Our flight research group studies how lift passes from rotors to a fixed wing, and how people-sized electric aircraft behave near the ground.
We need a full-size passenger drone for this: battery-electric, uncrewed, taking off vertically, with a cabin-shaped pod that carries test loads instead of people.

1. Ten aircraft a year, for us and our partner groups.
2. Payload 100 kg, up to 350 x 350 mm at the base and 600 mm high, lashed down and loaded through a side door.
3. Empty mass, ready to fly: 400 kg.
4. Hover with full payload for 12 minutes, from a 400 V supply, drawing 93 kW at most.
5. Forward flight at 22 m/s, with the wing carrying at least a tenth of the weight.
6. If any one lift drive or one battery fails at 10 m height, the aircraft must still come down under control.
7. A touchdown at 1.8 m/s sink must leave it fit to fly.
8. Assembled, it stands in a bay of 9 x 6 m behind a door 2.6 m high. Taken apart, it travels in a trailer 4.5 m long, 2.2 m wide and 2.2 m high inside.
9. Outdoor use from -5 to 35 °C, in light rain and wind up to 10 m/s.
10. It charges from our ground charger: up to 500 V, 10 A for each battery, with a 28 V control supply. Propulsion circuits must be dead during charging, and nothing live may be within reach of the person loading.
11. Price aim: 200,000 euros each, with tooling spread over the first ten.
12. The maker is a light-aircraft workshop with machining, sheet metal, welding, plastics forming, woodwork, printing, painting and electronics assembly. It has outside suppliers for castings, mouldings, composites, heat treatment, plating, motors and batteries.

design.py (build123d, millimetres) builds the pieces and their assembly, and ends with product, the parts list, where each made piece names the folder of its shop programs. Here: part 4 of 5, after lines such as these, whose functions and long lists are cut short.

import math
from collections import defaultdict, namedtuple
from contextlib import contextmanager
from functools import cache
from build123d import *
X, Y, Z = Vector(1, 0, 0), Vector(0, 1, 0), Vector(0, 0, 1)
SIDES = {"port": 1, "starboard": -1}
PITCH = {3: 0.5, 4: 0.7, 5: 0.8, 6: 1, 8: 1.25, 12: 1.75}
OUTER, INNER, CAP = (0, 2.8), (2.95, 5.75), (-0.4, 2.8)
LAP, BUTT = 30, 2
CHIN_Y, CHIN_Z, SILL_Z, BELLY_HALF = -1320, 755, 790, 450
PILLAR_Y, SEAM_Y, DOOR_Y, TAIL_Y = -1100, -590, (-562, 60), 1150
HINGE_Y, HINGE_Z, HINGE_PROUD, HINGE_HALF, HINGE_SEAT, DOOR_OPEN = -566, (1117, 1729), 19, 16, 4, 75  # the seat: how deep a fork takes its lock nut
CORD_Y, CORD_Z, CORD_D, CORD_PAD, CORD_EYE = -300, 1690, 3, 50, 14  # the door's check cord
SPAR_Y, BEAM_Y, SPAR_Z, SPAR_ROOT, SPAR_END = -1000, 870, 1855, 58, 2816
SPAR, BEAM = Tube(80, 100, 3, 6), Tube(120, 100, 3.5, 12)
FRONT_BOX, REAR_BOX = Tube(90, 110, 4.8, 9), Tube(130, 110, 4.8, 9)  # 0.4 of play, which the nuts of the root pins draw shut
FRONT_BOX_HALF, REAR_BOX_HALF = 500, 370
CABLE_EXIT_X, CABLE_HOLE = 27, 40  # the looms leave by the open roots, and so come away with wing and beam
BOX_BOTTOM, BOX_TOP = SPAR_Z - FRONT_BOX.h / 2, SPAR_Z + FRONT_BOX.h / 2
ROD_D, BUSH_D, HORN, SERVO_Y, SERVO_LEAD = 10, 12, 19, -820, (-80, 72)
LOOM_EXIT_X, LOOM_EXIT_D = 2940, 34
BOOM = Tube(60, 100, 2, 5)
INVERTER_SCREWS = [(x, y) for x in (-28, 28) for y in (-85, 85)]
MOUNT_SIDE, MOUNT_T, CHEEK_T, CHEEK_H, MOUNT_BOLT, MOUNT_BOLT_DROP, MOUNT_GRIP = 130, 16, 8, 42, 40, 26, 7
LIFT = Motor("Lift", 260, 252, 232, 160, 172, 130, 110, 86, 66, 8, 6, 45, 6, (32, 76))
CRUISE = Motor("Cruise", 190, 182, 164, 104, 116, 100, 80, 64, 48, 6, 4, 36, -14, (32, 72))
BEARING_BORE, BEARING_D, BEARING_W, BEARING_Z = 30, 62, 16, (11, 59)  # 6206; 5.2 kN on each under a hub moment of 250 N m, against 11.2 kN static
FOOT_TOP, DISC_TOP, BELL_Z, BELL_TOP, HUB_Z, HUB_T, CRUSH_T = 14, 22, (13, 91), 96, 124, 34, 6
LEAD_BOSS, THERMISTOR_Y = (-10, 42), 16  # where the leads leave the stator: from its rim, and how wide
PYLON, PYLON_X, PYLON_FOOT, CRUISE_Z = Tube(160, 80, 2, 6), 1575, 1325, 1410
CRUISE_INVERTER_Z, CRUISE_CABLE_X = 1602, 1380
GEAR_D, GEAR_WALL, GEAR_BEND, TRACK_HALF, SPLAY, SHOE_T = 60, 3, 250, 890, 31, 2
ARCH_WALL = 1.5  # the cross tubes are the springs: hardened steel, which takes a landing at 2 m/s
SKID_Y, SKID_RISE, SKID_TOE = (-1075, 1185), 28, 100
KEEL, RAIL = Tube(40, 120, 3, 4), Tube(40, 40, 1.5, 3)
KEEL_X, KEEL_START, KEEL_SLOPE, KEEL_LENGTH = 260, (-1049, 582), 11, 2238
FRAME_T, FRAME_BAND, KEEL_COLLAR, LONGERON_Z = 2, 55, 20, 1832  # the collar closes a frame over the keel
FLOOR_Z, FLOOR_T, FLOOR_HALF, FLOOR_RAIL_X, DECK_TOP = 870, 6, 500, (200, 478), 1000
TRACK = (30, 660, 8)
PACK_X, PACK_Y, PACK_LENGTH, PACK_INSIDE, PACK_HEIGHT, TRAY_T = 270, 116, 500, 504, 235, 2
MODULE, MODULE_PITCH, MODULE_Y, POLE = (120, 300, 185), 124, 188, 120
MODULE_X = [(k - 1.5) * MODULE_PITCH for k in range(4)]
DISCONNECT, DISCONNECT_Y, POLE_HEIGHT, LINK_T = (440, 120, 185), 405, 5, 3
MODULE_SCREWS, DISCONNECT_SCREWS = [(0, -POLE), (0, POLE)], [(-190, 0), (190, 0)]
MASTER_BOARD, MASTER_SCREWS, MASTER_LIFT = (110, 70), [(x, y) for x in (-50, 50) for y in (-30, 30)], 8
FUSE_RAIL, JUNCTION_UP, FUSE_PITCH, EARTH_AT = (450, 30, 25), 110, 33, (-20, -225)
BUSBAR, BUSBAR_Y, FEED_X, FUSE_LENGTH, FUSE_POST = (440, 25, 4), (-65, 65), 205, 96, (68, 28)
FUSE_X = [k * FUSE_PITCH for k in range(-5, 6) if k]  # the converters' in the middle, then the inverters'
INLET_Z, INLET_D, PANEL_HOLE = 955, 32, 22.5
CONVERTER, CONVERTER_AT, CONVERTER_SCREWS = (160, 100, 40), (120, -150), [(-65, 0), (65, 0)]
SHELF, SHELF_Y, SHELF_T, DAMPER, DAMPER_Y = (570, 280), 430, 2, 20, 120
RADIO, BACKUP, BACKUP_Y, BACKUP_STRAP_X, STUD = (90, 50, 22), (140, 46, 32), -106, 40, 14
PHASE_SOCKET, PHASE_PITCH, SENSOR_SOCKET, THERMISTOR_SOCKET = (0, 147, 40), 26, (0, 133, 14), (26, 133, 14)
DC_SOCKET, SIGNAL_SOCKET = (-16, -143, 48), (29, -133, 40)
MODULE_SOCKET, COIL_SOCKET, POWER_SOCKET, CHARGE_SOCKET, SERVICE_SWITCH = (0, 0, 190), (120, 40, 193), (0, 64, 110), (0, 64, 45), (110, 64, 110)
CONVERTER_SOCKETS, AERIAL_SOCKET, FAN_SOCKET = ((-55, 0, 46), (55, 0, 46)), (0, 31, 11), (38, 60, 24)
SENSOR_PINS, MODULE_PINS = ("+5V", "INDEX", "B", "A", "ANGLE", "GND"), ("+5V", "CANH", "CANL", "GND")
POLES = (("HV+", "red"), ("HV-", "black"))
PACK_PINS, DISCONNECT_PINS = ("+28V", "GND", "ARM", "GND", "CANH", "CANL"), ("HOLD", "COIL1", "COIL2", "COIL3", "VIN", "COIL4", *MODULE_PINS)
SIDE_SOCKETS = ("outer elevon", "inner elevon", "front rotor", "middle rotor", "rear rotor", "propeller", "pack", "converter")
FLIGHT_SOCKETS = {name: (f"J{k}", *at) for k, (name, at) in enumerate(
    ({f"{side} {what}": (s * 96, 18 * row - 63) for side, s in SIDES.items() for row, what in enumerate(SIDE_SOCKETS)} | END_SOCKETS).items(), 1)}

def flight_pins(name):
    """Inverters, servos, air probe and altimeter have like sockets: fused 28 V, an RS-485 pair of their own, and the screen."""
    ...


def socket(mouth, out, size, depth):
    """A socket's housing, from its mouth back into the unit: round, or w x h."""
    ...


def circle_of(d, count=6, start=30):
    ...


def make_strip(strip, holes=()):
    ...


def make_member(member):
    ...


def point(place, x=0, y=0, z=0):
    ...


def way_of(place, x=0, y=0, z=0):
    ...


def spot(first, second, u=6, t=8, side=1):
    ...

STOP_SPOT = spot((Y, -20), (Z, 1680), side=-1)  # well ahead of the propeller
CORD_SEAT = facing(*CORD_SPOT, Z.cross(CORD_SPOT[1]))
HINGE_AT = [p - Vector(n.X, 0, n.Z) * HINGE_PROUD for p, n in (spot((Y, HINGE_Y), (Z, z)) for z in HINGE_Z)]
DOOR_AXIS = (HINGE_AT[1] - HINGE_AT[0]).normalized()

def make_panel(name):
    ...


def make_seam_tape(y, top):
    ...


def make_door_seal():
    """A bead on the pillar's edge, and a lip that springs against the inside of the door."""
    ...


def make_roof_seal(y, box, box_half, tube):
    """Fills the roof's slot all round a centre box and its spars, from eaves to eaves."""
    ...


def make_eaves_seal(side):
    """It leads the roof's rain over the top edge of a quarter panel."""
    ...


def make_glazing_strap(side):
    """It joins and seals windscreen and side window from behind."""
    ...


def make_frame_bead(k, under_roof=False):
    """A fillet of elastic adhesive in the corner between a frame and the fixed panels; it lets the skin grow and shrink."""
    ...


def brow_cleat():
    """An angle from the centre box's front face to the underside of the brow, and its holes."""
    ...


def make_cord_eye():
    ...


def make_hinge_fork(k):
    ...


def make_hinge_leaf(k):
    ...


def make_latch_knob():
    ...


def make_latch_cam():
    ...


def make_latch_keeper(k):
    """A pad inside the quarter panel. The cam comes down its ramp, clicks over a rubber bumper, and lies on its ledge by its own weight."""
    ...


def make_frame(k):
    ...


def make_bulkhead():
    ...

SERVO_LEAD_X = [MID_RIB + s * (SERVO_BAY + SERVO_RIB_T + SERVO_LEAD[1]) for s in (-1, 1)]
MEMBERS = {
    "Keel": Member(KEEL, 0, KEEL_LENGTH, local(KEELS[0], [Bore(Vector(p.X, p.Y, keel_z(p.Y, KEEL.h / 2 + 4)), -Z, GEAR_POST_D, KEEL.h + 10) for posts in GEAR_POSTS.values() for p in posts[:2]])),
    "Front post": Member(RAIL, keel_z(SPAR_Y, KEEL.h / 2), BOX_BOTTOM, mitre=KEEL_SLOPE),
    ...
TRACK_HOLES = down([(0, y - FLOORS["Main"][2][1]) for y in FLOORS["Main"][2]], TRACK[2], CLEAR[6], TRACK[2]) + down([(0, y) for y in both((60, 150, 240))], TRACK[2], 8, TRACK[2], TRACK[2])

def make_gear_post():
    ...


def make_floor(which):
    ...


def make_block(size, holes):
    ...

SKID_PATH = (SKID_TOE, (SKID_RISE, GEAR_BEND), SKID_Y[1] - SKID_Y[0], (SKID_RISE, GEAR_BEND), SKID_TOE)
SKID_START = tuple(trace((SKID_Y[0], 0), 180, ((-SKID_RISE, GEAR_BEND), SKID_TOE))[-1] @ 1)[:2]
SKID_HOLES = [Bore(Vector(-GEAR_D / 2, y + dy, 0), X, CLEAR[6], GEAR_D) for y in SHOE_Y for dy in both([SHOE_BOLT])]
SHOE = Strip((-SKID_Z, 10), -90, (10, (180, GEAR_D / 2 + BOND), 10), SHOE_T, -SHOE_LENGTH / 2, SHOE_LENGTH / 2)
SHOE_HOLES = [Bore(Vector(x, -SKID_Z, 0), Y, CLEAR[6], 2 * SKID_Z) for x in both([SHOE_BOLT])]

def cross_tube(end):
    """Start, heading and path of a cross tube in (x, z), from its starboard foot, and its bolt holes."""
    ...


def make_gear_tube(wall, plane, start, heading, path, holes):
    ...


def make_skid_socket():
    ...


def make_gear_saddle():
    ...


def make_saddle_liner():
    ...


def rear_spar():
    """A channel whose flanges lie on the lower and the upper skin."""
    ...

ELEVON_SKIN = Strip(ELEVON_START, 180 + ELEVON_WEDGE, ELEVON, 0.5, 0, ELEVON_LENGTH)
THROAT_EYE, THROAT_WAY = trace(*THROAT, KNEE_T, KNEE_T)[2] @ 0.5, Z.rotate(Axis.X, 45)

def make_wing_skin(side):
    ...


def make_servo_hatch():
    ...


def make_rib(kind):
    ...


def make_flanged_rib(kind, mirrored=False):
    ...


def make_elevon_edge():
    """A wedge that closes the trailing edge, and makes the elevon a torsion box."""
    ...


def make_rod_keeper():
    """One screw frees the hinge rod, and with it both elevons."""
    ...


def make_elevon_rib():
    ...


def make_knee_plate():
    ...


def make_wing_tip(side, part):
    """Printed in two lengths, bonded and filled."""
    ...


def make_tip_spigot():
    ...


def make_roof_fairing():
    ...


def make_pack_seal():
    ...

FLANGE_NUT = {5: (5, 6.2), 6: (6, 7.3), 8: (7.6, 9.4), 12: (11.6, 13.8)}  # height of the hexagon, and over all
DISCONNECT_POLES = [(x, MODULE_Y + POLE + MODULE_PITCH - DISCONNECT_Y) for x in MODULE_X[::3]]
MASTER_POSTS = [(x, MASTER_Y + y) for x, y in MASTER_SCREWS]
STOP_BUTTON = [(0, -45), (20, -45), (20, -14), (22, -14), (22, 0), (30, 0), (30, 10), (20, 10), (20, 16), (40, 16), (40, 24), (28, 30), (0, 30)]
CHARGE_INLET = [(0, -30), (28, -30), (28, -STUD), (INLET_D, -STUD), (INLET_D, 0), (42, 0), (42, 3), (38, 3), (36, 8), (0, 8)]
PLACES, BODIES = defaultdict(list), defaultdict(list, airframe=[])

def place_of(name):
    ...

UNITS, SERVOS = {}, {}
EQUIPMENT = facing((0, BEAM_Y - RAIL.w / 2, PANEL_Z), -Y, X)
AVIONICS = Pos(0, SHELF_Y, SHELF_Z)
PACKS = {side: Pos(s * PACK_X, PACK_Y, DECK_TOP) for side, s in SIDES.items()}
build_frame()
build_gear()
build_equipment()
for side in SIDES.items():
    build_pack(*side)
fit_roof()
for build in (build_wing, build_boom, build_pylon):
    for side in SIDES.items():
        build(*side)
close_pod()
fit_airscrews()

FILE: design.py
# Rails
#   400 V: two packs of 30 Ah (340 to 467 V), each behind its fuse, precharge and two contactors, 128 A each in laden hover, 50 mm2 to the busbars;
#   Charge: from the inlet in the hold to each pack's own charge contactor, 10 A, on the cells' side of the main contactors. The stop button stays pressed,
#          so bars and inverters are dead. The charger earths the frame, gives 28 V and takes its limits from the packs; its pilot pin bars arming
#   28 V:  two converters of 300 W off the busbars (4 A fuses) and the backup battery, which they charge, joined on the flight computer, 8 A.
#          Every lead that leaves the board, and each of its two lanes (regulators, controller, gyros, barometer), has a fuse of its own
#   ARM:   a fuse, a contact of the stop button and a wire for each pack, 0.45 A: on the ground the button cuts all eight drives.
#          From take-off to touchdown each master board holds its contactors in by a switch that can keep them closed, but not close them.
#          The button's third contact parts the backup battery, so that pressed, all is off, and released with its key, the computer starts
# Consumers
#   lift and cruise motors: an inverter each, 43 A in hover and 88 to 100 A for the seconds of full lift, 63 A fuse, 10 mm2 silicone and a sealed M40 plug
#   inverters, servos, air probe, altimeter: 28 V and an RS-485 pair in a screened cable. All hear the same checked frame and answer
#          to their own address, so a plug in another's socket does no harm
#   angle sensors and winding thermistors: to their inverter; the airscrews cool motors and inverters, and there are no brakes
#   contactors, shunt and modules: the pack's master board, which speaks CAN to the flight computer
#   fans: 0.45 A each; one blows down between the modules of each pack, and one draws the bay's air out through the belly

HARNESSES = []
COLOURS = ("red", "black", "white", "blue", "yellow", "green", "grey", "brown", "orange", "violet")
TWO_PAIRS, THREE_PAIRS = "2x2x0.25 screened twisted pair cable", "3x2x0.25 screened twisted pair cable"
AIRFRAME_RIGGED = f"Pylon inverter screw, thread lock-{2 * len(INVERTER_SCREWS)}"
LOOM_X, LOOM_Z = KEEL_X - RAIL.w / 2 - 7.5, LONGERON_Z - 10
LOOM_TIES = {"a": -780, "b": -450, "c": -120, "d": 200, "e": 620, "f": 690}  # along the longeron


def end_on(copy, by, at, out, row, **more):
    """A harness end, given in the piece's own frame."""
    place = place_of(copy)
    return {"on": copy, "by": by, "at": point(place, *at), "out": way_of(place, *out), "row": way_of(place, *row), **more}

def flight_end(name):
    return {"board": "Flight computer board-1", "ref": FLIGHT_SOCKETS[name][0], "keyed": "each kind has its own housing, and any socket of a kind serves"}


def return_end(slot):
    """A lug on the negative bar, so many places to port of its middle."""
    return end_on(f"Busbar stud-{len(FUSE_X) + 1 + FUSE_X.index(slot * FUSE_PITCH)}", "ring M5", (0, 0, BUSBAR[2]), Y, Z)


def singles(a, b, nets, size, amps):
    return [[net, f"{a}.{k}", f"{b}.{k}", f"{size} {colour} PTFE", amps] for k, (net, colour) in enumerate(zip(nets, COLOURS), 1)]


def cable(kind, a, b, nets, amps, screen=None):
    """screen: the pin that takes the drain wire."""
    return {"kind": kind, "from": a, "to": b, "cores": [[net, str(k), str(k), *(("screen", 0) if k == screen else (colour, amps))] for k, (net, colour) in enumerate(zip(nets, COLOURS), 1)]}


def lead(name, after, a, b, via, wires=(), cables=(), holds=(), **cover):
    """A harness of one run, from end a to end b."""
    HARNESSES.append({"name": name.capitalize(), "after": after, "ends": {"a": a, "b": b}, "holds": dict(holds), "runs": [{"via": ["a", *via, "b"], **cover}], "wires": list(wires), "cables": list(cables)})


def wire_motor(name, unit):
    m, inverter = unit.motor, place_of(unit.inverter)
    boss, holds = m.stator / 2 + LEAD_BOSS[0], {}
    if m is LIFT:
        leads = lambda y, pitch: end_on(unit.stator, "lead", (boss, y, m.leads), -Z, Y, pitch=pitch)
        near = lambda inboard, along, z: point(unit.mount, inboard, 0, z) - way_of(inverter, y=along)
        phase_way, sensor_way = [330, near(96, 75, -80), near(95, 150, -125)], [225, near(88, 0, -22), near(62, 30, -80), "tie", 169]
        heat_way = [265, near(70, 120, -50)]
        tie = {"by": "tape", "on": f"{name.split()[0].title()} boom-1", "at": near(BOOM.w / 2 + 3, 100, -85), "along": Y}
    else:  # the leads leave 22 behind the bell's rim, and are taped to the pylon's inboard side
        s, pylon = SIDES[name.split()[0]], f"Pylon-{list(SIDES).index(name.split()[0]) + 1}"
        leads = lambda y, pitch: end_on(unit.stator, "lead", (boss + 5, y, m.leads + 5), X, Y, pitch=pitch)
        near = lambda below, inboard, z: point(unit.mount, below, -s * inboard, z)
        holds = {"tie": {"by": "tape", "on": pylon, "at": near(55, PYLON.w / 2 + 7, -75), "along": Y}}
        phase_way, heat_way = [125, near(15, 112, -25), "tie", 220, near(85, 50, -130)], [265 + 25 * s, near(0, 112, -50), near(25, 85, -115)]
        sensor_way = [222, point(unit.mount, 95, 0, -14), point(unit.mount, 118, 0, -58), point(unit.mount, 95, 0, -99), "tie", 99]
        tie = {"by": "tape", "on": pylon, "at": point(unit.mount, 65, 0, -MOUNT_T - PYLON.h - 3), "along": Z}
    lead(f"{name} phases", unit.inverter, leads(0, 8), end_on(unit.inverter, "bullet", PHASE_SOCKET, Y, X, pitch=PHASE_PITCH, mm2=6, amps=80), phase_way,
         [[net, f"a.{k}", f"b.{k}", f"6 mm2 {'white' if m is LIFT else 'black'} silicone 600 V", 52 if m is LIFT else 33] for k, net in enumerate("UVW", 1)], holds=holds)
    lead(f"{name} thermistor", unit.inverter, leads(THERMISTOR_Y, 4), end_on(unit.inverter, "M8 3", THERMISTOR_SOCKET, Y, X), heat_way,
         [[net, f"a.{k}", f"b.{k}", "AWG24 black PTFE", 0.001] for k, net in enumerate(("NTC+", "NTC-"), 1)], cover="twisted")
    lead(f"{name} sensor", unit.sensor, {"board": unit.sensor, "ref": "J1"}, end_on(unit.inverter, "M8 6", SENSOR_SOCKET, Y, X, after=unit.inverter), sensor_way,
         cables=[cable("6x0.14 screened cable", "a", "b", SENSOR_PINS, 0.02)], holds={"tie": tie | {"after": unit.inverter}})


def wire_pack(k, side, s):
    pack, master, unit = PACKS[side], f"Battery master board-{k}", f"Disconnect unit-{k}"
    for n, x in enumerate(MODULE_X):
        lead(f"{side} module {n + 1}", master, {"board": master, "ref": f"J{n + 3}", "keyed": "any socket serves"}, end_on(f"Battery module-{4 * k + n - 3}", "JST GH 4", MODULE_SOCKET, Z, X * (-1) ** n),
             [290 if abs(x) > MODULE_PITCH else 245, point(pack, x * 0.3, 370, 216), point(pack, x * 0.9, 220, 212)], singles("a", "b", MODULE_PINS, "AWG26", 0.02), cover="sleeve")
    lead(f"{side} contactors", master, {"board": master, "ref": "J2"}, end_on(unit, "Micro-Fit 2x5", COIL_SOCKET, Z, X), [100, point(pack, 80, 445, 224)], singles("a", "b", DISCONNECT_PINS, "AWG26", 0.4))
    feeds = [f"Feed stud-{n}" for n in (k, k + 2)]
    HARNESSES.append({
        "name": f"{side.title()} feeder", "after": AIRFRAME_RIGGED,
        "ends": {"pack": end_on(unit, "SB175", POWER_SOCKET, Y, X),  # 280 A with its contacts for 50 mm2
                 **{net: end_on(stud, "ring M8", (0, 0, BUSBAR[2]), -Y, Z) for (net, _), stud in zip(POLES, feeds)}},
        "holds": {"post": {"tie": f"Rear post-{k}", "at": [s * KEEL_X, 838, 1225], "along": Z}, "fork": {"by": "tape", "on": "Equipment panel-1", "at": [s * 236, 835.5, 1425], "along": Z}},
        "runs": [["pack", 280, [s * KEEL_X, 770, 1120], "post", 208, "fork", 128, "HV+"], ["fork", 265, [s * 236, 805, 1560], "HV-"]],
        "wires": [[net, f"pack.{n}", f"{net}.1", f"50 mm2 {colour} silicone 600 V", 128] for n, (net, colour) in enumerate(POLES, 1)]})


class Loom:
    """A branched harness of one side."""

    def __init__(self, name, side):
        self.side, self.s, self.k = side, SIDES[side], list(SIDES).index(side) + 1
        self.ends, self.holds, self.runs, self.wires, self.cables = {}, {}, [], [], []
        HARNESSES.append({"name": f"{side.title()} {name}", "after": AIRFRAME_RIGGED, "ends": self.ends, "holds": self.holds, "runs": self.runs, "wires": self.wires, "cables": self.cables})

    def at(self, x, y, z):
        return Vector(self.s * x, y, z)

    def hold(self, name, at, along, **by):
        self.holds[name] = {"at": self.at(*at), "along": along, **by}

    def to_computer(self, what, start):
        socket = f"{self.side} {what}"
        _, x, y = FLIGHT_SOCKETS[socket]
        self.ends[f"{what} control"] = flight_end(socket)
        length = round(math.dist((x, SHELF_Y + y), tuple(self.holds[start]["at"])[:2]) + 50, -1)
        self.runs.append([start, length, Vector(x + self.s * 45, SHELF_Y + y, 1868), f"{what} control"])
        return f"{what} control", flight_pins(socket)

    def to_inverter(self, what, slot, start):
        """Lugs and signal plug pass every grommet, so the loom is drawn in from outboard on a cord, and comes out again whole."""
        inverter, fuse = UNITS[f"{self.side} {what}"].inverter, 3 + slot if self.s > 0 else 6 - slot
        place = place_of(inverter)
        self.holds[what] = {"at": point(place, -10, -300, 46), "along": way_of(place, y=1)}
        self.ends |= {f"{what} power": end_on(inverter, "M40 2", DC_SOCKET, -Y, X), f"{what} signal": end_on(inverter, "M8 5", SIGNAL_SOCKET, -Y, X),
                      f"{what} HV+": end_on(f"Inverter fuse-{fuse}", "ring M5", (0, *FUSE_POST), Y, Z), f"{what} HV-": return_end(self.s * slot)}
        self.runs += [[what, 66, f"{what} power"], [what, 150, f"{what} signal"], ["fuses", 146, f"{what} HV+"], ["fuses", 92 + 8 * (slot % 2 == 0), f"{what} HV-"]]
        self.wires += [[net, f"{what} {net}.1", f"{what} power.{pin}", f"10 mm2 {colour} silicone 600 V", 33 if what == "propeller" else 43] for pin, (net, colour) in enumerate(POLES, 1)]
        control, nets = self.to_computer(what, start)
        self.cables.append(cable(TWO_PAIRS, control, f"{what} signal", nets, 0.05, screen=5))

    def up_the_knee(self, y):
        return [self.at(x, y, z) for x, z in ((2700, 1825), (2850, 1835), (2935, 1890), (THROAT_EYE.X, THROAT_EYE.Y), (LOOM_EXIT_X - 2, 1975))]


def wire_wing(side):
    """From the fuses along the longeron, through the spar and out of the tip to the front inverter."""
    loom = Loom("wing loom", side)
    p = loom.at
    for name, y in LOOM_TIES.items():
        loom.hold(name, (LOOM_X, y, LOOM_Z), Y, tie=f"Longeron-{loom.k}")
    loom.hold("fuses", (178, 775, 1765), Z)
    loom.to_inverter("front rotor", 5, "d")
    loom.runs += [{"via": via, "cover": "braid"} for via in (
        ["a", 335, "b", 335, "c", 325, "d", 425, "e", 70, "f", 130, "fuses"],
        ["a", 3480, p(60, -890, 1845), p(CABLE_EXIT_X, -955, SPAR_Z - 6), p(50, -992, 1835), p(95, SPAR_Y, 1826), p(460, SPAR_Y, 1826), p(1500, SPAR_Y, 1826),
         *loom.up_the_knee(SPAR_Y), p(2928, -1030, 2045), "front rotor"])]


def wire_beam(side):
    """From the fuses through the beam, to the pylon, and out of the knee to the middle and rear inverters."""
    loom = Loom("beam loom", side)
    p = loom.at
    loom.hold("root", (CABLE_EXIT_X, 785, SPAR_Z), Y)
    loom.hold("fuses", (99, 770, 1770), Z)
    loom.hold("tray", (130, 600, 1845), Y)
    loom.hold("pylon", (CRUISE_CABLE_X - 110, BEAM_Y - 20, 1830), X)
    loom.hold("knee", (LOOM_EXIT_X - 10, BEAM_Y, 1990), Z)
    for slot, what in enumerate(SIDE_SOCKETS[3:6], 2):
        loom.to_inverter(what, slot, "tray")
    loom.runs += [["root", 170, p(50, 735, 1845), "fuses"], ["root", 225, "tray"]]
    loom.runs += [{"via": via, "cover": "braid"} for via in (
        ["root", 1285, p(CABLE_EXIT_X, 815, SPAR_Z), p(50, 865, 1838), p(95, 885, 1826), p(340, BEAM_Y, 1826), "pylon",
         1800, p(1750, BEAM_Y, 1830), p(2220, BEAM_Y, 1830), *loom.up_the_knee(BEAM_Y)[:4], "knee"],
        ["pylon", 465, p(CRUISE_CABLE_X, 930, SPAR_Z), p(1420, 975, 1900), p(1510, 955, 1975), "propeller"],
        ["knee", 190, p(2932, BEAM_Y - 55, 2055), "middle rotor"], ["knee", 315, p(2932, BEAM_Y + 55, 2055), "rear rotor"])]


def wire_bay(side):
    """From the flight computer to a pack's master board and fan, and to its converter."""
    loom = Loom("bay loom", side)
    p, k = loom.at, loom.k
    loom.hold("top", (190, 590, 1830), Y)
    loom.hold("tie", (KEEL_X, 665, LONGERON_Z - RAIL.h / 2 - 4.5), X, by="tape", on=f"Longeron-{k}")
    loom.hold("riser", (KEEL_X, 700, 1450), Z)
    loom.ends |= {"pack": {"board": f"Battery master board-{k}", "ref": "J1"}, "converter": end_on(f"Converter-{k}", "Micro-Fit 2x1", CONVERTER_SOCKETS[1], Z, X),
                  "fan": end_on(f"Fan-{k + 1}", "Micro-Fit 2x1", FAN_SOCKET, Y, X, keyed="the converter's lead is too short to reach")}
    loom.runs += [{"via": ["top", 135, p(205, 650, 1800), "tie", 400, p(305, 680, 1750), "riser"], "cover": "braid"},
                  ["riser", 335, p(PACK_X, 680, 1240), "pack"], ["riser", 175, "converter"], ["riser", 470, p(PACK_X, 600, 1270), "fan"]]
    control, nets = loom.to_computer("pack", "top")
    loom.cables.append(cable(THREE_PAIRS, control, "pack", [a if a == b else f"{a}>{b}" for a, b in zip(nets, PACK_PINS)], 0.7, screen=4))
    loom.wires += fan_wires(control, nets)
    control, nets = loom.to_computer("converter", "top")
    loom.wires += singles(control, "converter", nets, "AWG18", 4)
    HARNESSES.append({
        "name": f"{side.title()} converter input", "after": AIRFRAME_RIGGED,
        "ends": {"input": end_on(f"Converter-{k}", "Mini-Fit 2x1", CONVERTER_SOCKETS[0], Z, X), "HV+": end_on(f"Converter fuse-{3 - k}", "ring M5", (0, *FUSE_POST), -Y, Z),
                 "HV-": return_end(loom.s)},
        "holds": {"fork": {"at": p(38, 780, 1530), "along": Z}},
        "runs": [["input", 205, "fork", 90, "HV+"], ["fork", 225, p(20, 772, 1690), "HV-"]],
        "wires": [[net, f"{net}.1", f"input.{n}", f"AWG18 {colour} silicone 600 V", 0.5] for n, (net, colour) in enumerate(POLES, 1)]})


def fan_wires(control, nets):
    return [[nets[5 + n], f"{control}.{6 + n}", f"fan.{n}", f"AWG24 {colour} PTFE", 0.45] for n, colour in enumerate(COLOURS[:2], 1)]


def threaded_lead(name, end, kind, amps, ties, via):
    """A unit's own lead, threaded through to the flight computer, where its housing goes on."""
    HARNESSES.append({"name": name.capitalize(), "after": AIRFRAME_RIGGED, "ends": {"unit": end, "computer": flight_end(name) | {"fitted_in_place": True}}, "holds": ties,
                      "runs": [["unit", *via, "computer"]], "cables": [cable(kind, "computer", "unit", flight_pins(name), amps, screen=5)]})


def wire_elevons(k, side, s):
    p = lambda x, y, z: Vector(s * x, y, z)
    for n, (where, x) in enumerate(zip(("inner", "outer"), SERVO_LEAD_X)):
        name = f"{side} {where} elevon"
        ties = {tie: {"tie": f"Longeron-{k}", "at": p(KEEL_X + 10 * n, LOOM_TIES[tie] - 20 - 15 * n, LONGERON_Z - RAIL.h / 2 - 3), "along": Y} for tie in "abcd"}
        threaded_lead(name, end_on(SERVOS[name], "lead", (SERVO_LEAD[1], SERVO_LEAD[0], 0), -Y, X), TWO_PAIRS, 1, ties,
                      [2055 + 205 * n, p(x, -960, SPAR_Z), p(x - 60, -995, 1872), p(460, -990 + 10 * n, 1872), p(95, -1000, 1872), p(40, -985, 1868), p(CABLE_EXIT_X - 3 + 6 * n, -955, SPAR_Z + 10), p(70, -900, 1862),
                       "a", 335, "b", 335, "c", 325, "d", 310 + 10 * n, p(215, 240, 1806), p(140, 335 - 18 * n, 1862)])


def under_rear_box(x):
    """A hold that keeps a lead off the equipment panel's top edge."""
    return {"by": "tape", "on": "Rear centre box-1", "at": [x, BEAM_Y - REAR_BOX.w / 2 + REAR_BOX.r, BOX_BOTTOM - 4], "along": Y}


def wire_avionics():
    post = lambda z: {"tie": "Rear post-1", "at": [KEEL_X - RAIL.w / 2 - 3, BEAM_Y, z], "along": Z}
    ties = {"low": post(1060), "high": post(1190), "panel": {"by": "tape", "on": "Equipment panel-1", "at": [0, BEAM_Y - RAIL.w / 2 + 3, 1600], "along": Z}, "box": under_rear_box(5)}
    threaded_lead("altimeter", end_on("Radar altimeter-1", "lead", (0, 0, -STUD), -Z, X), TWO_PAIRS, 0.1, ties,
                  [400, "low", 130, "high", 510, [120, 870, 1400], "panel", 230, [3, 862, 1745], "box", 375, [0, 700, 1800], [25, 560, 1860]])
    ties = {name: {"tie": "Front post-1", "at": [KEEL_X + RAIL.w / 2 + 3, SPAR_Y + 8, z], "along": Z} for name, z in (("low", 1030), ("middle", 1340), ("high", 1650))}
    ties["foot"] = {"by": "tape", "on": "Front post-1", "at": [*ties["low"]["at"][:2], 760], "along": Z}
    ties |= {name: {"tie": "Longeron-1", "at": [KEEL_X - 10, LOOM_TIES[name] - 50, LONGERON_Z - RAIL.h / 2 - 3], "along": Y} for name in "abcd"}
    threaded_lead("air probe", end_on("Air probe-1", "lead", (0, 0, -STUD), -Z, X), TWO_PAIRS, 0.05, ties,
                  [520, [60, -1060, 650], [150, -980, 685], [260, -960, 685], "foot", 273, "low", 313, "middle", 313, "high", 275, "a", 335, "b", 335, "c", 325, "d", 345, [180, 230, 1812], [80, 320, 1865]])
    over = lambda x, y, z: Vector(x, SHELF_Y + y, z)
    for name, end, size, amps, via in (
            ("satellite receiver", end_on("Satellite receiver-1", "lead", (0, 0, -STUD), -Z, X), "AWG26", 0.05, [220, over(-10, -150, 1860)]),
            ("radio", end_on("Radio-1", "lead", (-RADIO[0] / 2, 0, 12), -X, Y), "AWG26", 0.1, [90, over(-55, 95, 1825)])):
        lead(name, AIRFRAME_RIGGED, flight_end(name), end, via, singles("a", "b", flight_pins(name), size, amps), cover="twisted")
    lead("aerial", AIRFRAME_RIGGED, end_on("Radio-1", "SMA", AERIAL_SOCKET, Y, X), end_on("Radio antenna-1", "lead", (0, 0, -STUD), -Z, X), [150],
         cables=[{"kind": "coax", "d": 2.8, "from": "a", "to": "b"}])


def wire_stop_button():
    battery, ground = flight_pins("backup battery")
    eaves, inward = spot((X, 500), (Y, STOP_SPOT[0].Y), 10, side=-1)
    HARNESSES.append({
        "name": "Stop button and backup battery", "after": AIRFRAME_RIGGED,
        "ends": {"arm": flight_end("stop button"), "backup": flight_end("backup battery"), "battery": end_on("Backup battery-1", "XT30", (-BACKUP[0] / 2, 0, 20), -X, Y),
                 "button": end_on("Stop button-1", "ferrule", (0, 0, STOP_BUTTON[0][1]), -Z, X, pitch=3.2)},
        "holds": {"top": {"at": point(AVIONICS, -20, BACKUP_Y, SHELF_T + BACKUP[2] + 4), "along": X},
                  "under": {"by": "tape", "on": "Longeron-2", "at": [-KEEL_X, 275, LONGERON_Z - RAIL.h / 2 - 3], "along": X},
                  "beside": {"tie": "Longeron-2", "at": [-KEEL_X - RAIL.w / 2 - 3, 70, LOOM_Z], "along": Y},
                  "eaves": {"by": "tape", "on": "Roof-1", "at": eaves + inward * (INNER[1] + 3), "along": Y.cross(inward)}},
        "runs": [{"via": ["arm", 235, [10, 400, 1860], "top", 255, "under", 240, "beside", 255, "eaves", 250, "button"], "cover": "sleeve"}, ["backup", 70, "top"], ["battery", 205, "under"]],
        "wires": [*singles("arm", "button", flight_pins("stop button"), "AWG22", 0.45), [battery, "backup.1", "button.5", "AWG18 red PTFE", 4],
                  ["BACKUP+", "battery.1", "button.6", "AWG18 red PTFE", 4], [ground, "backup.2", "battery.2", "AWG18 black PTFE", 4]]})


def wire_charge_inlet():
    rail = lambda y: {"by": "tape", "on": "Battery rail-2", "at": [PACK_X - MODULE_PITCH - RAIL.w / 2 - 7, y, DECK_TOP - RAIL.h / 2], "along": Y}
    behind = lambda z: {"by": "tape", "on": "Equipment panel-1", "at": point(EQUIPMENT, -10, z, -4), "along": Z}
    nets = flight_pins("charger")
    HARNESSES.append({
        "name": "Charge inlet", "after": AIRFRAME_RIGGED,
        "ends": {"inlet": end_on("Charge inlet-1", "lead", (0, 0, CHARGE_INLET[0][1]), -Z, X, pitch=2), "PE": end_on("Earth screw-1", "ring M5", (0, 0, 0), -Y, Z),
                 "computer": flight_end("charger"), "fan": end_on("Fan-1", "Micro-Fit 2x1", FAN_SOCKET, Y, X),
                 **{side: end_on(f"Disconnect unit-{k}", "Mega-Fit 2x1", CHARGE_SOCKET, Y, X, keyed="red shrink sleeve to port, green to starboard") for k, side in enumerate(SIDES, 1)}},
        "holds": {"front": rail(340), "middle": rail(540), "rear": rail(700), "fork": {"at": [0, 800, 1080], "along": Z}, "low": behind(-170), "high": behind(150), "box": under_rear_box(-10)},
        "runs": [{"via": ["inlet", 255, "front", 203, "middle", 162, "rear", 205, "fork"], "cover": "orange braid"}, ["middle", 265, "fan"], ["fork", 210, "PE"],
                 *({"via": ["fork", 375, [s * 140, 730, 1100], side], "cover": "orange braid"} for side, s in SIDES.items()),
                 ["fork", 285, [-10, 862, 1250], "low", 322, "high", 170, [-10, 862, 1745], "box", 385, [10, 690, 1795], [46, 560, 1862], "computer"]],
        "cables": [cable(THREE_PAIRS, "computer", "inlet", nets[:6], 2, screen=5)],
        "wires": [*([f"{side} charge{net[-1]}", f"inlet.{7 + 2 * k + n}", f"{side}.{n + 1}", f"2.5 mm2 {colour} silicone 600 V", 10] for k, side in enumerate(SIDES) for n, (net, colour) in enumerate(POLES)),
                  ["PE", "inlet.11", "PE.1", "2.5 mm2 green-yellow silicone 600 V", 0], *fan_wires("computer", nets)]})


for name, unit in UNITS.items():
    wire_motor(name, unit)
for k, side in enumerate(SIDES.items(), 1):
    wire_pack(k, *side)
    wire_elevons(k, *side)
for side in SIDES:
    wire_wing(side)
    wire_beam(side)
    wire_bay(side)
wire_avionics()
wire_stop_button()
wire_charge_inlet()


def copies(piece, shape):
    return [place * shape for place in PLACES[piece]]


def made(name, material, finish, **more):
    return {"folder": name.lower().replace(" ", "_"), "material": material, "finish": finish, **more}


def bought(what, grams, finish, threads=(), **more):
    return {"bought": what, "grams": grams, "finish": finish, "threads": list(threads), **more}


def tapped(d, points, z, depth):
    return [{"male": False, "d": d, "pitch": PITCH.get(d, 1.5), "from": [x, y, z], "to": [x, y, z + depth]} for x, y in points]


def stud(d, z0, z1, y=0):
    return [thread | {"male": True} for thread in tapped(d, [(0, y)], z0, z1 - z0)]


T6, H32 = "aluminium 6061-T6", "aluminium 5052-H32"
SKIN, TINT, WHITE, BLACK, FITTING = "#f1eeee plastic", "#1f2233 plastic", "#f1eeee paint", "#1c1c1f paint", "#77746f plastic"
MATT, BARE, PCB = "#17171a paint", "aluminium", "green plastic"
LIFT_KIT = "frameless outrunner motor kit 232 x 44, 400 V, 77 N m rated, 115 N m peak, with winding thermistor"
CRUISE_KIT = "frameless outrunner motor kit 164 x 40, 400 V, 38 N m rated, 60 N m peak, with winding thermistor"
SERVO = "sealed brushless servo 28 V 15 N m, steel gears 300:1, absolute encoder, RS-485"
SEALANT = "elastic polyurethane adhesive sealant, from the cartridge"
BEARING = "deep-groove ball bearing 6206-2RS C3, 30 x 62 x 16"
FUSE_THREAD = stud(5, FUSE_POST[1], FUSE_POST[1] + 9, FUSE_POST[0])
PIECES = {
    "Nose cap": made("Nose cap", "ASA", SKIN),
    "Brow": made("Brow", "ASA", SKIN),
    "Roof": made("Roof", "ASA", SKIN),
    "Rear deck": made("Rear deck", "ASA", SKIN),
    "Front belly": made("Front belly", "ASA", SKIN),
    "Middle belly": made("Middle belly", "ASA", SKIN),
    "Rear belly": made("Rear belly", "ASA", SKIN),
    "Door pillar": made("Door pillar", "ASA", SKIN),
    "Door": made("Door", "ASA", SKIN),
    "Starboard side": made("Starboard side", "ASA", SKIN),
    "Port quarter": made("Port quarter", "ASA", SKIN),
    "Starboard quarter": made("Starboard quarter", "ASA", SKIN),
    "Tail cap": made("Tail cap", "ASA", SKIN),
    "Windscreen": made("Windscreen", "PC", TINT),
    "Port window": made("Port window", "PC", TINT),
    "Starboard window": made("Starboard window", "PC", TINT),
    "Door seal": bought("extruded edge seal with a 34 mm lip, cut to length", 130, "black rubber", material="rubber EPDM"),
    "Pack seal": bought("self-adhesive EPDM foam strip 10 x 3", 4, "black rubber", material="foam"),
    "Roof seal": bought(SEALANT, 200, "black rubber", material="rubber"),
    "Front roof seal": bought(SEALANT, 200, "black rubber", material="rubber"),
    "Frame A bead": bought(SEALANT, 290, "white rubber", material="rubber"),
    "Frame B bead": bought(SEALANT, 270, "white rubber", material="rubber"),
    "Frame C bead": bought(SEALANT, 45, "white rubber", material="rubber"),
    "Frame D bead": bought(SEALANT, 50, "white rubber", material="rubber"),
    "Frame E bead": bought(SEALANT, 50, "white rubber", material="rubber"),
    "Frame B roof bead": bought(SEALANT, 70, "white rubber", material="rubber"),
    "Frame C roof bead": bought(SEALANT, 70, "white rubber", material="rubber"),
    "Frame E roof bead": bought(SEALANT, 70, "white rubber", material="rubber"),
    "Port eaves seal": bought("self-adhesive EPDM drip strip 10 x 5, cut to length", 40, "white rubber", material="rubber EPDM"),
    "Port glazing strap": bought("fabric-reinforced EPDM strip 36 x 2 on acrylic foam tape, cut to length", 110, "black rubber", material="rubber EPDM"),
    "Starboard eaves seal": bought("self-adhesive EPDM drip strip 10 x 5, cut to length", 40, "white rubber", material="rubber EPDM"),
    "Starboard glazing strap": bought("fabric-reinforced EPDM strip 36 x 2 on acrylic foam tape, cut to length", 110, "black rubber", material="rubber EPDM"),
    "Front seam tape": bought("woven glass tape 35 mm, in resin", 60, "white fabric", material="fabric"),
    "Rear seam tape": bought("woven glass tape 35 mm, in resin", 60, "white fabric", material="fabric"),
    "Cord eye": made("Cord eye", "PA12", FITTING),
    "Brow cleat": made("Brow cleat", H32, BARE),
    "Lower hinge fork": made("Lower hinge fork", "PA12", FITTING),
    "Lower hinge leaf": made("Lower hinge leaf", "PA12", FITTING),
    "Lower latch keeper": made("Lower latch keeper", "PA12", FITTING),
    "Upper hinge fork": made("Upper hinge fork", "PA12", FITTING),
    "Upper hinge leaf": made("Upper hinge leaf", "PA12", FITTING),
    "Upper latch keeper": made("Upper latch keeper", "PA12", FITTING),
    "Latch knob": made("Latch knob", "PA12", FITTING),
    "Latch cam": made("Latch cam", "PA12", FITTING),
    "Roof fairing": made("Roof fairing", H32, WHITE),
    "Frame A": made("Frame A", T6, BARE),
    "Frame B": made("Frame B", T6, BARE),
    "Frame C": made("Frame C", T6, BARE),
    "Frame D": made("Frame D", T6, BARE),
    "Frame E": made("Frame E", T6, BARE),
    "Keel": made("Keel", T6, BARE),
    "Front post": made("Front post", T6, BARE),
    "Rear post": made("Rear post", T6, BARE),
    "Longeron": made("Longeron", T6, BARE),
    "Floor rail": made("Floor rail", T6, BARE),
    "Battery rail": made("Battery rail", T6, BARE),
    "Front centre box": made("Front centre box", T6, BARE),
    "Rear centre box": made("Rear centre box", T6, BARE),
    "Wing spar": made("Wing spar", T6, WHITE),
    "Rear beam": made("Rear beam", T6, WHITE),
    "Port boom": made("Port boom", T6, BLACK),
    "Starboard boom": made("Port boom", T6, BLACK),
    "Pylon": made("Pylon", T6, BLACK),
    "Bulkhead": made("Bulkhead", H32, BARE),
    "Gear post": made("Gear post", T6, BARE),
    "Front floor": made("Front floor", "plywood", "plywood"),
    "Main floor": made("Main floor", "plywood", "plywood"),
    "Cargo track": made("Cargo track", T6, BARE),
    "Skid": made("Skid", T6, BLACK),
    "Front cross tube": made("Front cross tube", "alloy steel 42CrMo4", BLACK),
    "Rear cross tube": made("Rear cross tube", "alloy steel 42CrMo4", BLACK),
    "Skid socket": made("Skid socket", T6, BLACK),
    "Skid shoe": made("Skid shoe", "stainless steel 304", BLACK),
    "Gear saddle": made("Gear saddle", T6, BLACK),
    "Saddle liner": bought("rubber strip 40 x 4, cut to length", 18, "black rubber", material="rubber EPDM"),
    "Servo hatch": made("Servo hatch", H32, WHITE),
    "Port wing skin": made("Port wing skin", H32, WHITE, flexible=True),
    "Port tip nose": made("Port tip nose", "PA12", WHITE),
    "Port tip tail": made("Port tip tail", "PA12", WHITE),
    "Starboard wing skin": made("Starboard wing skin", H32, WHITE, flexible=True),
    "Starboard tip nose": made("Starboard tip nose", "PA12", WHITE),
    "Starboard tip tail": made("Starboard tip tail", "PA12", WHITE),
    "Wing rib": made("Wing rib", H32, BARE),
    "Servo rib": made("Servo rib", H32, BARE),
    "Mirrored servo rib": made("Mirrored servo rib", H32, BARE),
    "Hinge rib": made("Hinge rib", T6, BARE),
    "Tip rib": made("Tip rib", T6, BARE),
    "Rear spar": made("Rear spar", H32, BARE),
    "Elevon skin": made("Elevon skin", H32, WHITE, flexible=True),
    "Elevon rib": made("Elevon rib", T6, BARE),
    "Elevon edge": made("Elevon edge", T6, BARE),
    "Rod keeper": made("Rod keeper", T6, BARE),
    "Tip spigot": made("Tip spigot", "PA12", "white plastic"),
    "Knee plate": made("Knee plate", T6, WHITE),
    "Wing knee sole": made("Wing knee sole", T6, WHITE),
    "Wing knee throat": made("Wing knee throat", T6, WHITE),
    "Wing root bush": made("Wing root bush", T6, BARE),
    "Wing root plug": made("Wing root plug", "PA12", FITTING),
    "Beam knee sole": made("Beam knee sole", T6, WHITE),
    "Beam knee throat": made("Beam knee throat", T6, WHITE),
    "Beam root bush": made("Beam root bush", T6, BARE),
    "Beam root plug": made("Beam root plug", "PA12", FITTING),
    "Front cradle": made("Cradle", T6, BLACK),
    "Rear cradle": made("Cradle", T6, WHITE),
    "Boom cap": made("Boom cap", "PA12", "#46464a plastic"),
    "Sleeve M5x40": made("Sleeve M5x40", T6, BARE),
    "Sleeve M6x40": made("Sleeve M6x40", T6, BARE),
    "Sleeve M8x40": made("Sleeve M8x40", T6, BARE),
    "Sleeve M5x60": made("Sleeve M5x60", T6, BARE),
    "Sleeve M8x60": made("Sleeve M8x60", T6, BARE),
    "Sleeve M5x80": made("Sleeve M5x80", T6, BARE),
    "Sleeve M8x80": made("Sleeve M8x80", T6, BARE),
    "Sleeve M8x100": made("Sleeve M8x100", T6, BARE),
    "Hinge rod": made("Hinge rod", T6, BARE),
    "Fairing spacer": made("Fairing spacer", T6, BARE),
    "Bearing spacer": made("Bearing spacer", "aluminium 7075-T6", BARE),
    "Pylon plate": made("Pylon plate", T6, BLACK),
    "Lift mount": made("Lift mount", T6, MATT),
    "Lift carrier": made("Lift carrier", T6, MATT),
    "Lift bell": made("Lift bell", T6, MATT),
    "Lift hub spacer": made("Lift hub spacer", T6, BARE),
    "Lift crush plate": made("Lift crush plate", T6, BARE),
    "Lift rotor CCW": made("Lift rotor CCW", "ash", BLACK),
    "Lift rotor CW": made("Lift rotor CW", "ash", BLACK),
    "Lift stator": bought(LIFT_KIT, 5080, "copper", tapped(5, circle_of(LIFT.stator_circle, start=0), DISC_TOP, 12)),
    "Lift magnet ring": bought(LIFT_KIT, 2290, "steel"),
    "Cruise mount": made("Cruise mount", T6, MATT),
    "Cruise carrier": made("Cruise carrier", T6, MATT),
    "Cruise bell": made("Cruise bell", T6, MATT),
    "Cruise hub spacer": made("Cruise hub spacer", T6, BARE),
    "Cruise crush plate": made("Cruise crush plate", T6, BARE),
    "Cruise propeller CCW": made("Cruise propeller CCW", "ash", BLACK),
    "Cruise propeller CW": made("Cruise propeller CW", "ash", BLACK),
    "Cruise stator": bought(CRUISE_KIT, 2900, "copper", tapped(5, circle_of(CRUISE.stator_circle, start=0), DISC_TOP, 12)),
    "Cruise magnet ring": bought(CRUISE_KIT, 1400, "steel"),
    "Motor shaft": made("Motor shaft", "alloy steel 42CrMo4", "zinc steel"),
    "Angle sensor board": made("Angle sensor board", "FR4", PCB),
    "Battery master board": made("Battery master board", "FR4", PCB),
    "Flight computer board": made("Flight computer board", "FR4", PCB),
    "Battery tray": made("Battery tray", H32, BARE),
    "Battery cover": made("Battery cover", H32, BARE),
    "Module link": made("Module link", "copper", "copper"),
    "Busbar": made("Busbar", "copper", "copper"),
    "Busbar guard": made("Busbar guard", "PC V0", "clear"),
    "Fuse rail": made("Fuse rail", "phenolic laminate", "#7a4a26 plastic"),
    "Equipment panel": made("Equipment panel", T6, BARE),
    "Avionics tray": made("Avionics tray", H32, BARE),
    "Skin screw": {"bought": "ISO7380 M4x14", "finish": "stainless steel"},
    "Saddle bolt, thread lock": {"bought": "ISO4762 M8x100"},
    "Shoe bolt": {"bought": "ISO4762 M6x75"},
    "Bolt M8x80": {"bought": "ISO4017 M8x80"},
    "Servo screw, thread lock": {"bought": "ISO7380 M4x8"},
    "Tip screw": {"bought": "TAPPING 4.2x16"},
    "Fan screw": {"bought": "TAPPING 4.2x16"},
    "Cover screw": {"bought": "ISO4762 M5x12"},
    "Cleat screw, thread lock": {"bought": "ISO7380 M4x6"},
    "Clinch nut": {"bought": "CLINCH M4"},
    "Busbar stud": {"bought": "STUD M5x16"},
    "Feed stud": {"bought": "STUD M8x20"},
    "Pin washer": {"bought": "ISO7089 M16"},
    "Rib rivet": bought("blind rivet ISO 15977 4 x 8", 0.6, BARE, set=True),
    "Servo rib rivet": bought("blind rivet ISO 15977 4 x 10", 0.7, BARE, set=True),
    "Hatch screw": {"bought": "ISO7380 M4x8", "finish": "stainless steel"},
    "Rail screw, thread lock": {"bought": "ISO7380 M5x12"},
    "Earth screw": {"bought": "ISO4762 M5x12"},
    "Stator screw, thread lock": {"bought": "ISO4762 M5x16"},
    "Board screw, thread lock": {"bought": "ISO7380 M3x8"},
    "Sensor screw, thread lock": {"bought": "ISO7380 M3x6"},
    "Motor screw, thread lock": {"bought": "ISO4762 M8x20"},
    "Mount bolt": {"bought": "ISO4017 M8x90"},
    "Screw M5x10, thread lock": {"bought": "ISO7380 M5x10"},
    "Fuse screw, thread lock": {"bought": "ISO4762 M5x16"},
    "Bolt M6x55": {"bought": "ISO4762 M6x55"},
    "Damper screw, thread lock": {"bought": "ISO4762 M5x45"},
    "Track bolt": {"bought": "ISO4762 M6x65"},
    "Module screw, thread lock": {"bought": "ISO7380 M6x12"},
    "Pack bolt": {"bought": "ISO4762 M8x55"},
    "Fairing screw, thread lock": {"bought": "ISO7380 M4x25", "finish": "stainless steel"},
    "Hinge pin": bought("knurled thumb screw M5 x 40, head 20 mm", 23, "zinc steel", stud(5, -18, -40)),
    "Latch screw": {"bought": "TAPPING 3.5x13"},
    "Lift hub bolt, thread lock": {"bought": "ISO4017 M8x90"},
    "Lift hub washers": bought("pair of conical spring washers DIN 6796 M8", 6, "zinc steel"),
    "Cruise hub bolt, thread lock": {"bought": "ISO4017 M6x90"},
    "Cruise hub washers": bought("pair of conical spring washers DIN 6796 M6", 3, "zinc steel"),
    "Nut plate": bought("adhesive-bonded self-locking nut plate M4, base 25", 4, "stainless steel", tapped(4, [(0, 0)], 0, 5)),
    "Wing pin": bought("shoulder screw 16 x 90, M12", 190, "zinc steel", stud(12, -FRONT_BOX.w, -FRONT_BOX.w - 18)),
    "Beam pin": bought("shoulder screw 16 x 130, M12", 255, "zinc steel", stud(12, -REAR_BOX.w, -REAR_BOX.w - 18)),
    "Inverter screw, thread lock": bought("hexagon flange bolt DIN 6921 M5 x 70", 12, "blackened steel", stud(5, -54, -70)),
    "Pylon inverter screw, thread lock": bought("hexagon flange bolt DIN 6921 M5 x 90", 15, "blackened steel", stud(5, -74, -90)),
    "Cruise mount bolt, thread lock": bought("hexagon flange bolt DIN 6921 M8 x 90", 42, "blackened steel", stud(8, -68, -90)),
    "Pylon bolt": bought("hexagon flange bolt DIN 6921 M8 x 120", 54, "blackened steel", stud(8, -98, -120)),
    "Flange lock nut M5": bought("all-metal flange lock nut DIN 6927 M5", 2, "zinc steel", tapped(5, [(0, 0)], 0, FLANGE_NUT[5][1])),
    "Flange lock nut M6": bought("all-metal flange lock nut DIN 6927 M6", 3, "zinc steel", tapped(6, [(0, 0)], 0, FLANGE_NUT[6][1])),
    "Flange lock nut M8": bought("all-metal flange lock nut DIN 6927 M8", 7, "zinc steel", tapped(8, [(0, 0)], 0, FLANGE_NUT[8][1])),
    "Flange lock nut M12": bought("all-metal flange lock nut DIN 6927 M12", 21, "zinc steel", tapped(12, [(0, 0)], 0, FLANGE_NUT[12][1])),
    "Lock nut M5": {"bought": "ISO7040 M5"},
    "Lock nut M6": {"bought": "ISO7040 M6", "finish": "blackened steel"},
    "Lock nut M8": {"bought": "ISO7040 M8", "finish": "blackened steel"},
    "Shaft nut, thread lock": bought("bearing lock nut KMK 6, M30x1.5, with locking insert", 55, "steel", tapped(BEARING_BORE, [(0, 0)], 0, 9)),
    "Panel nut M16": bought("panel nut M16x1.5", 8, "zinc steel", tapped(16, [(0, 0)], 0, 5)),
    "Panel nut M22": bought("panel nut M22x1.5", 4, "black plastic", tapped(22, [(0, 0)], 0, 5)),
    "Panel nut M32": bought("panel nut M32x1.5", 6, "black plastic", tapped(INLET_D, [(0, 0)], 0, 5)),
    "Bearing inner ring": bought(BEARING, 80, "steel"),
    "Bearing outer ring": bought(BEARING, 120, "steel"),
    "Preload wave washer": bought("bearing preload wave washer 61 x 51, free height 4, 300 N at 1.5", 5, "steel"),
    "Sensor magnet": {"bought": "MAGNET 6x3"},
    "Sensor washer": {"bought": "NYLON M3"},
    "Sensor seal": bought("slit cable seal insert 14 x 11 x 7, for 5 mm cable", 1, "black rubber", material="rubber EPDM"),
    "Standoff": {"bought": "STANDOFF M3x10"},
    "Latch friction washer": bought("EPDM foam washer 17 x 30 x 4", 0.3, "black rubber", material="foam"),
    "Latch washer": bought("wide washer 4.3 x 20 x 1", 2.4, "stainless steel"),
    "Latch bumper": {"bought": "FOOT 8x5"},
    "Inverter": bought("air-cooled motor inverter 500 V 100 A, isolated 28 V control with RS-485, IP67", 1600, BLACK, tapped(5, INVERTER_SCREWS, 0, 12)),
    "Inverter strap": bought("polyester webbing strap 24 mm", 15, "white fabric", material="fabric"),
    "Battery strap": bought("hook-and-loop strap 8 mm", 2, "black fabric", material="fabric"),
    "Servo case": bought(SERVO, 620, MATT),
    "Servo arm": bought(SERVO, 40, "steel", [{"male": False, "d": 5, "pitch": PITCH[5], "from": [-12, 0, HORN], "to": [-6, 0, HORN]}]),
    "Pushrod": bought("pushrod M6 with two ball ends, 130 mm", 45, "stainless steel"),
    "Pushrod pin, thread lock": bought("shoulder screw 6 x 8, M5", 5, "blackened steel", stud(5, -8, -13)),
    "Elevon bush": made("Elevon bush", "acetal (POM)", "black plastic"),
    "Skid plug": bought("tube plug 60 x 3", 20, "black plastic", material="ABS"),
    "Beam grommet": bought("grommet 32 x 40 x 3.5", 4, "black rubber", material="rubber EPDM"),
    "Cradle grommet": bought("grommet 32 x 40 x 5", 4, "black rubber", material="rubber EPDM"),
    "Servo lead grommet": bought("grommet 11 x 16 x 3", 1, "black rubber", material="rubber EPDM"),
    "Root grommet": bought("grommet 32 x 40 x 5", 5, "black rubber", material="rubber EPDM"),
    "Battery module": bought("lithium-ion battery module 100 V 30 Ah 3000 Wh, with protection slave board and thermistors", 12500, "#2d4f86 plastic",
                                 tapped(6, MODULE_SCREWS, 0, 14) + tapped(6, MODULE_SCREWS, MODULE[2] + POLE_HEIGHT, -14)),
    "Disconnect unit": bought("pack disconnect unit 500 V 300 A: two main contactors, precharge, 200 A fuse, two-pole charge contactor with 16 A fuse, shunt, insulation monitor, service switch", 3400, "#d9661f plastic",
                                  tapped(6, DISCONNECT_SCREWS, 0, 14) + tapped(6, DISCONNECT_POLES, DISCONNECT[2] + POLE_HEIGHT, -14) + tapped(3, MASTER_POSTS, DISCONNECT[2] + MASTER_LIFT, -8)),
    "Inverter fuse": bought("fuse 500 V 63 A in a bolt-down holder", 70, "#e8e4da plastic", FUSE_THREAD),
    "Converter fuse": bought("fuse 500 V 4 A in a bolt-down holder", 60, "#e8e4da plastic", FUSE_THREAD),
    "Charge inlet": bought("touch-proof panel socket 500 V 16 A: two poles for each pack, earth, pilot and data, with cap", 90, "black plastic", stud(INLET_D, 0, -STUD)),
    "Converter": bought("isolated DC converter 400 V to 28 V 300 W, with ORing output", 800, BARE, tapped(5, CONVERTER_SCREWS, 0, 10)),
    "Fan": bought("axial fan 120 x 38, 28 V 12 W, IP68, with finger guards", 300, "black plastic", material="PBT-GF30"),
    "Damper": bought("rubber bobbin mount 20 x 20, M5 inside at both ends", 14, "black rubber", tapped(5, [(0, 0)], 0, 9) + tapped(5, [(0, 0)], DAMPER, -8)),
    "Radio": bought("command and telemetry radio modem 28 V 1 W", 110, MATT),
    "Backup battery": bought("backup battery 25 V 3 Ah with protection, charge limiter and thermistor", 400, "#2d4f86 plastic"),
    "Satellite receiver": bought("GNSS receiver with compass 28 V, stud mount", 90, "white plastic", stud(16, 0, -14)),
    "Radio antenna": bought("low-profile radio antenna, stud mount", 60, "black plastic", stud(16, 0, -14)),
    "Radar altimeter": bought("radar altimeter 28 V, RS-485, stud mount", 120, "black plastic", stud(16, 0, -14)),
    "Air probe": bought("pitot-static probe with air data sensor 28 V, RS-485, stud mount", 70, BARE, stud(16, 0, -STUD)),
    "Stop button": bought("key-release emergency stop button 22 mm, three break contacts 28 V 6 A, IP65", 70, "#c0281e plastic", stud(22, 0, -14)),
}


def spin(lift, cruise=0):
    """Each airscrew turned so many degrees in its own hand."""
    return {name: unit.hand * (lift if unit.motor is LIFT else cruise) for name, unit in UNITS.items()}

def roll(angle):
    return {f"{side} {where} elevon": s * angle for side, s in SIDES.items() for where in ("inner", "outer")}


def check_cord():
    """Tied round the longeron with a slipped knot, which frees the door, and knotted behind the eye on the door; it hangs in a bight, and is taut as the hinges' lugs meet."""
    post, eye = Vector(KEEL_X + RAIL.w / 2, CORD_Y, LONGERON_Z), point(CORD_SEAT, 0, -CORD_EYE, CORD_EYE)
    length = ((eye - HINGE_AT[0]).rotate(Axis((0, 0, 0), -DOOR_AXIS), DOOR_OPEN) + HINGE_AT[0] - post).length
    bight = (post + eye) / 2 - Z * math.sqrt(length**2 - (eye - post).length ** 2) / 2
    return {"d": CORD_D, "finish": "black fabric", "through": [["airframe", post], ["airframe", bight], ["door", eye, way_of(CORD_SEAT, y=1)], ["door", point(CORD_SEAT, 0, 4, CORD_EYE)]]}


if __name__ == "__main__":
    assembly = Compound(children=[
        *copies("Nose cap", make_panel("Nose cap")),  # Nose cap
        *copies("Brow", make_panel("Brow")),  # Brow
        *copies("Roof", make_panel("Roof")),  # Roof
        *copies("Rear deck", make_panel("Rear deck")),  # Rear deck
        *copies("Front belly", make_panel("Front belly")),  # Front belly
        *copies("Middle belly", make_panel("Middle belly")),  # Middle belly
        *copies("Rear belly", make_panel("Rear belly")),  # Rear belly
        *copies("Door pillar", make_panel("Door pillar")),  # Door pillar
        *copies("Door", make_panel("Door")),  # Door
        *copies("Starboard side", make_panel("Starboard side")),  # Starboard side
        *copies("Port quarter", make_panel("Port quarter")),  # Port quarter
        *copies("Starboard quarter", make_panel("Starboard quarter")),  # Starboard quarter
        *copies("Tail cap", make_panel("Tail cap")),  # Tail cap
        *copies("Windscreen", make_panel("Windscreen")),  # Windscreen
        *copies("Port window", make_panel("Port window")),  # Port window
        *copies("Starboard window", make_panel("Starboard window")),  # Starboard window
        *copies("Door seal", make_door_seal()),  # Door seal
        *copies("Pack seal", make_pack_seal()),  # Pack seal
        *copies("Roof seal", make_roof_seal(BEAM_Y, REAR_BOX, REAR_BOX_HALF, BEAM)),  # Roof seal
        *copies("Front roof seal", make_roof_seal(SPAR_Y, FRONT_BOX, FRONT_BOX_HALF, SPAR)),  # Front roof seal
        *copies("Frame A bead", make_frame_bead(0)),  # Frame A bead
        *copies("Frame B bead", make_frame_bead(1)),  # Frame B bead
        *copies("Frame C bead", make_frame_bead(2)),  # Frame C bead
        *copies("Frame D bead", make_frame_bead(3)),  # Frame D bead
        *copies("Frame E bead", make_frame_bead(4)),  # Frame E bead
        *copies("Frame B roof bead", make_frame_bead(1, under_roof=True)),  # Frame B roof bead
        *copies("Frame C roof bead", make_frame_bead(2, under_roof=True)),  # Frame C roof bead
        *copies("Frame E roof bead", make_frame_bead(4, under_roof=True)),  # Frame E roof bead
        *copies("Port eaves seal", make_eaves_seal(1)),  # Port eaves seal
        *copies("Port glazing strap", make_glazing_strap(1)),  # Port glazing strap
        *copies("Starboard eaves seal", make_eaves_seal(-1)),  # Starboard eaves seal
        *copies("Starboard glazing strap", make_glazing_strap(-1)),  # Starboard glazing strap
        *copies("Front seam tape", make_seam_tape(SEAM_Y + BUTT / 2, CHIN_Z)),  # Front seam tape
        *copies("Rear seam tape", make_seam_tape(DOOR_Y[1] + LAP + BUTT / 2, SILL_Z)),  # Rear seam tape
        *copies("Cord eye", make_cord_eye()),  # Cord eye
        *copies("Brow cleat", make_strip(*brow_cleat())),  # Brow cleat
        *copies("Lower hinge fork", make_hinge_fork(0)),  # Lower hinge fork
        *copies("Lower hinge leaf", make_hinge_leaf(0)),  # Lower hinge leaf
        *copies("Lower latch keeper", make_latch_keeper(0)),  # Lower latch keeper
        *copies("Upper hinge fork", make_hinge_fork(1)),  # Upper hinge fork
        *copies("Upper hinge leaf", make_hinge_leaf(1)),  # Upper hinge leaf
        *copies("Upper latch keeper", make_latch_keeper(1)),  # Upper latch keeper
        *copies("Latch knob", make_latch_knob()),  # Latch knob
        *copies("Latch cam", make_latch_cam()),  # Latch cam
        *copies("Roof fairing", make_roof_fairing()),  # Roof fairing
        *copies("Frame A", make_frame(0)),  # Frame A
        *copies("Frame B", make_frame(1)),  # Frame B
        *copies("Frame C", make_frame(2)),  # Frame C
        *copies("Frame D", make_frame(3)),  # Frame D
        *copies("Frame E", make_frame(4)),  # Frame E
        *copies("Keel", make_member(MEMBERS["Keel"])),  # Keel
        *copies("Front post", make_member(MEMBERS["Front post"])),  # Front post
        *copies("Rear post", make_member(MEMBERS["Rear post"])),  # Rear post
        *copies("Longeron", make_member(MEMBERS["Longeron"])),  # Longeron
        *copies("Floor rail", make_member(MEMBERS["Floor rail"])),  # Floor rail
        *copies("Battery rail", make_member(MEMBERS["Battery rail"])),  # Battery rail
        *copies("Front centre box", make_member(MEMBERS["Front centre box"])),  # Front centre box
        *copies("Rear centre box", make_member(MEMBERS["Rear centre box"])),  # Rear centre box
        *copies("Wing spar", make_member(MEMBERS["Wing spar"])),  # Wing spar
        *copies("Rear beam", make_member(MEMBERS["Rear beam"])),  # Rear beam
        *copies("Port boom", make_member(MEMBERS["Port boom"])),  # Port boom
        *copies("Starboard boom", make_member(MEMBERS["Starboard boom"])),  # Starboard boom
        *copies("Pylon", make_member(MEMBERS["Pylon"])),  # Pylon
        *copies("Bulkhead", make_bulkhead()),  # Bulkhead
        *copies("Gear post", make_gear_post()),  # Gear post
        *copies("Front floor", make_floor("Front")),  # Front floor
        *copies("Main floor", make_floor("Main")),  # Main floor
        *copies("Cargo track", make_block(TRACK, TRACK_HOLES)),  # Cargo track
        *copies("Skid", make_gear_tube(GEAR_WALL, Plane.YZ, SKID_START, -SKID_RISE, SKID_PATH, SKID_HOLES)),  # Skid
        *copies("Front cross tube", make_gear_tube(ARCH_WALL, Plane.XZ, *cross_tube("Front"))),  # Front cross tube
        *copies("Rear cross tube", make_gear_tube(ARCH_WALL, Plane.XZ, *cross_tube("Rear"))),  # Rear cross tube
        *copies("Skid socket", make_skid_socket()),  # Skid socket
        *copies("Skid shoe", make_strip(SHOE, SHOE_HOLES)),  # Skid shoe
        *copies("Gear saddle", make_gear_saddle()),  # Gear saddle
        *copies("Saddle liner", make_saddle_liner()),  # Saddle liner
        *copies("Servo hatch", make_servo_hatch()),  # Servo hatch
        *copies("Port wing skin", make_wing_skin(1)),  # Port wing skin
        *copies("Port tip nose", make_wing_tip(1, "nose")),  # Port tip nose
        *copies("Port tip tail", make_wing_tip(1, "tail")),  # Port tip tail
        *copies("Starboard wing skin", make_wing_skin(-1)),  # Starboard wing skin
        *copies("Starboard tip nose", make_wing_tip(-1, "nose")),  # Starboard tip nose
        *copies("Starboard tip tail", make_wing_tip(-1, "tail")),  # Starboard tip tail
        *copies("Wing rib", make_flanged_rib("plain")),  # Wing rib
        *copies("Servo rib", make_flanged_rib("servo")),  # Servo rib
        *copies("Mirrored servo rib", make_flanged_rib("servo", mirrored=True)),  # Mirrored servo rib
        *copies("Hinge rib", make_rib("hinge")),  # Hinge rib
        *copies("Tip rib", make_rib("tip")),  # Tip rib
        *copies("Rear spar", make_strip(rear_spar())),  # Rear spar
        *copies("Elevon skin", make_strip(ELEVON_SKIN)),  # Elevon skin
        *copies("Elevon rib", make_elevon_rib()),  # Elevon rib
        *copies("Elevon edge", make_elevon_edge()),  # Elevon edge
        *copies("Rod keeper", make_rod_keeper()),  # Rod keeper
        *copies("Tip spigot", make_tip_spigot()),  # Tip spigot
        *copies("Knee plate", make_knee_plate()),  # Knee plate
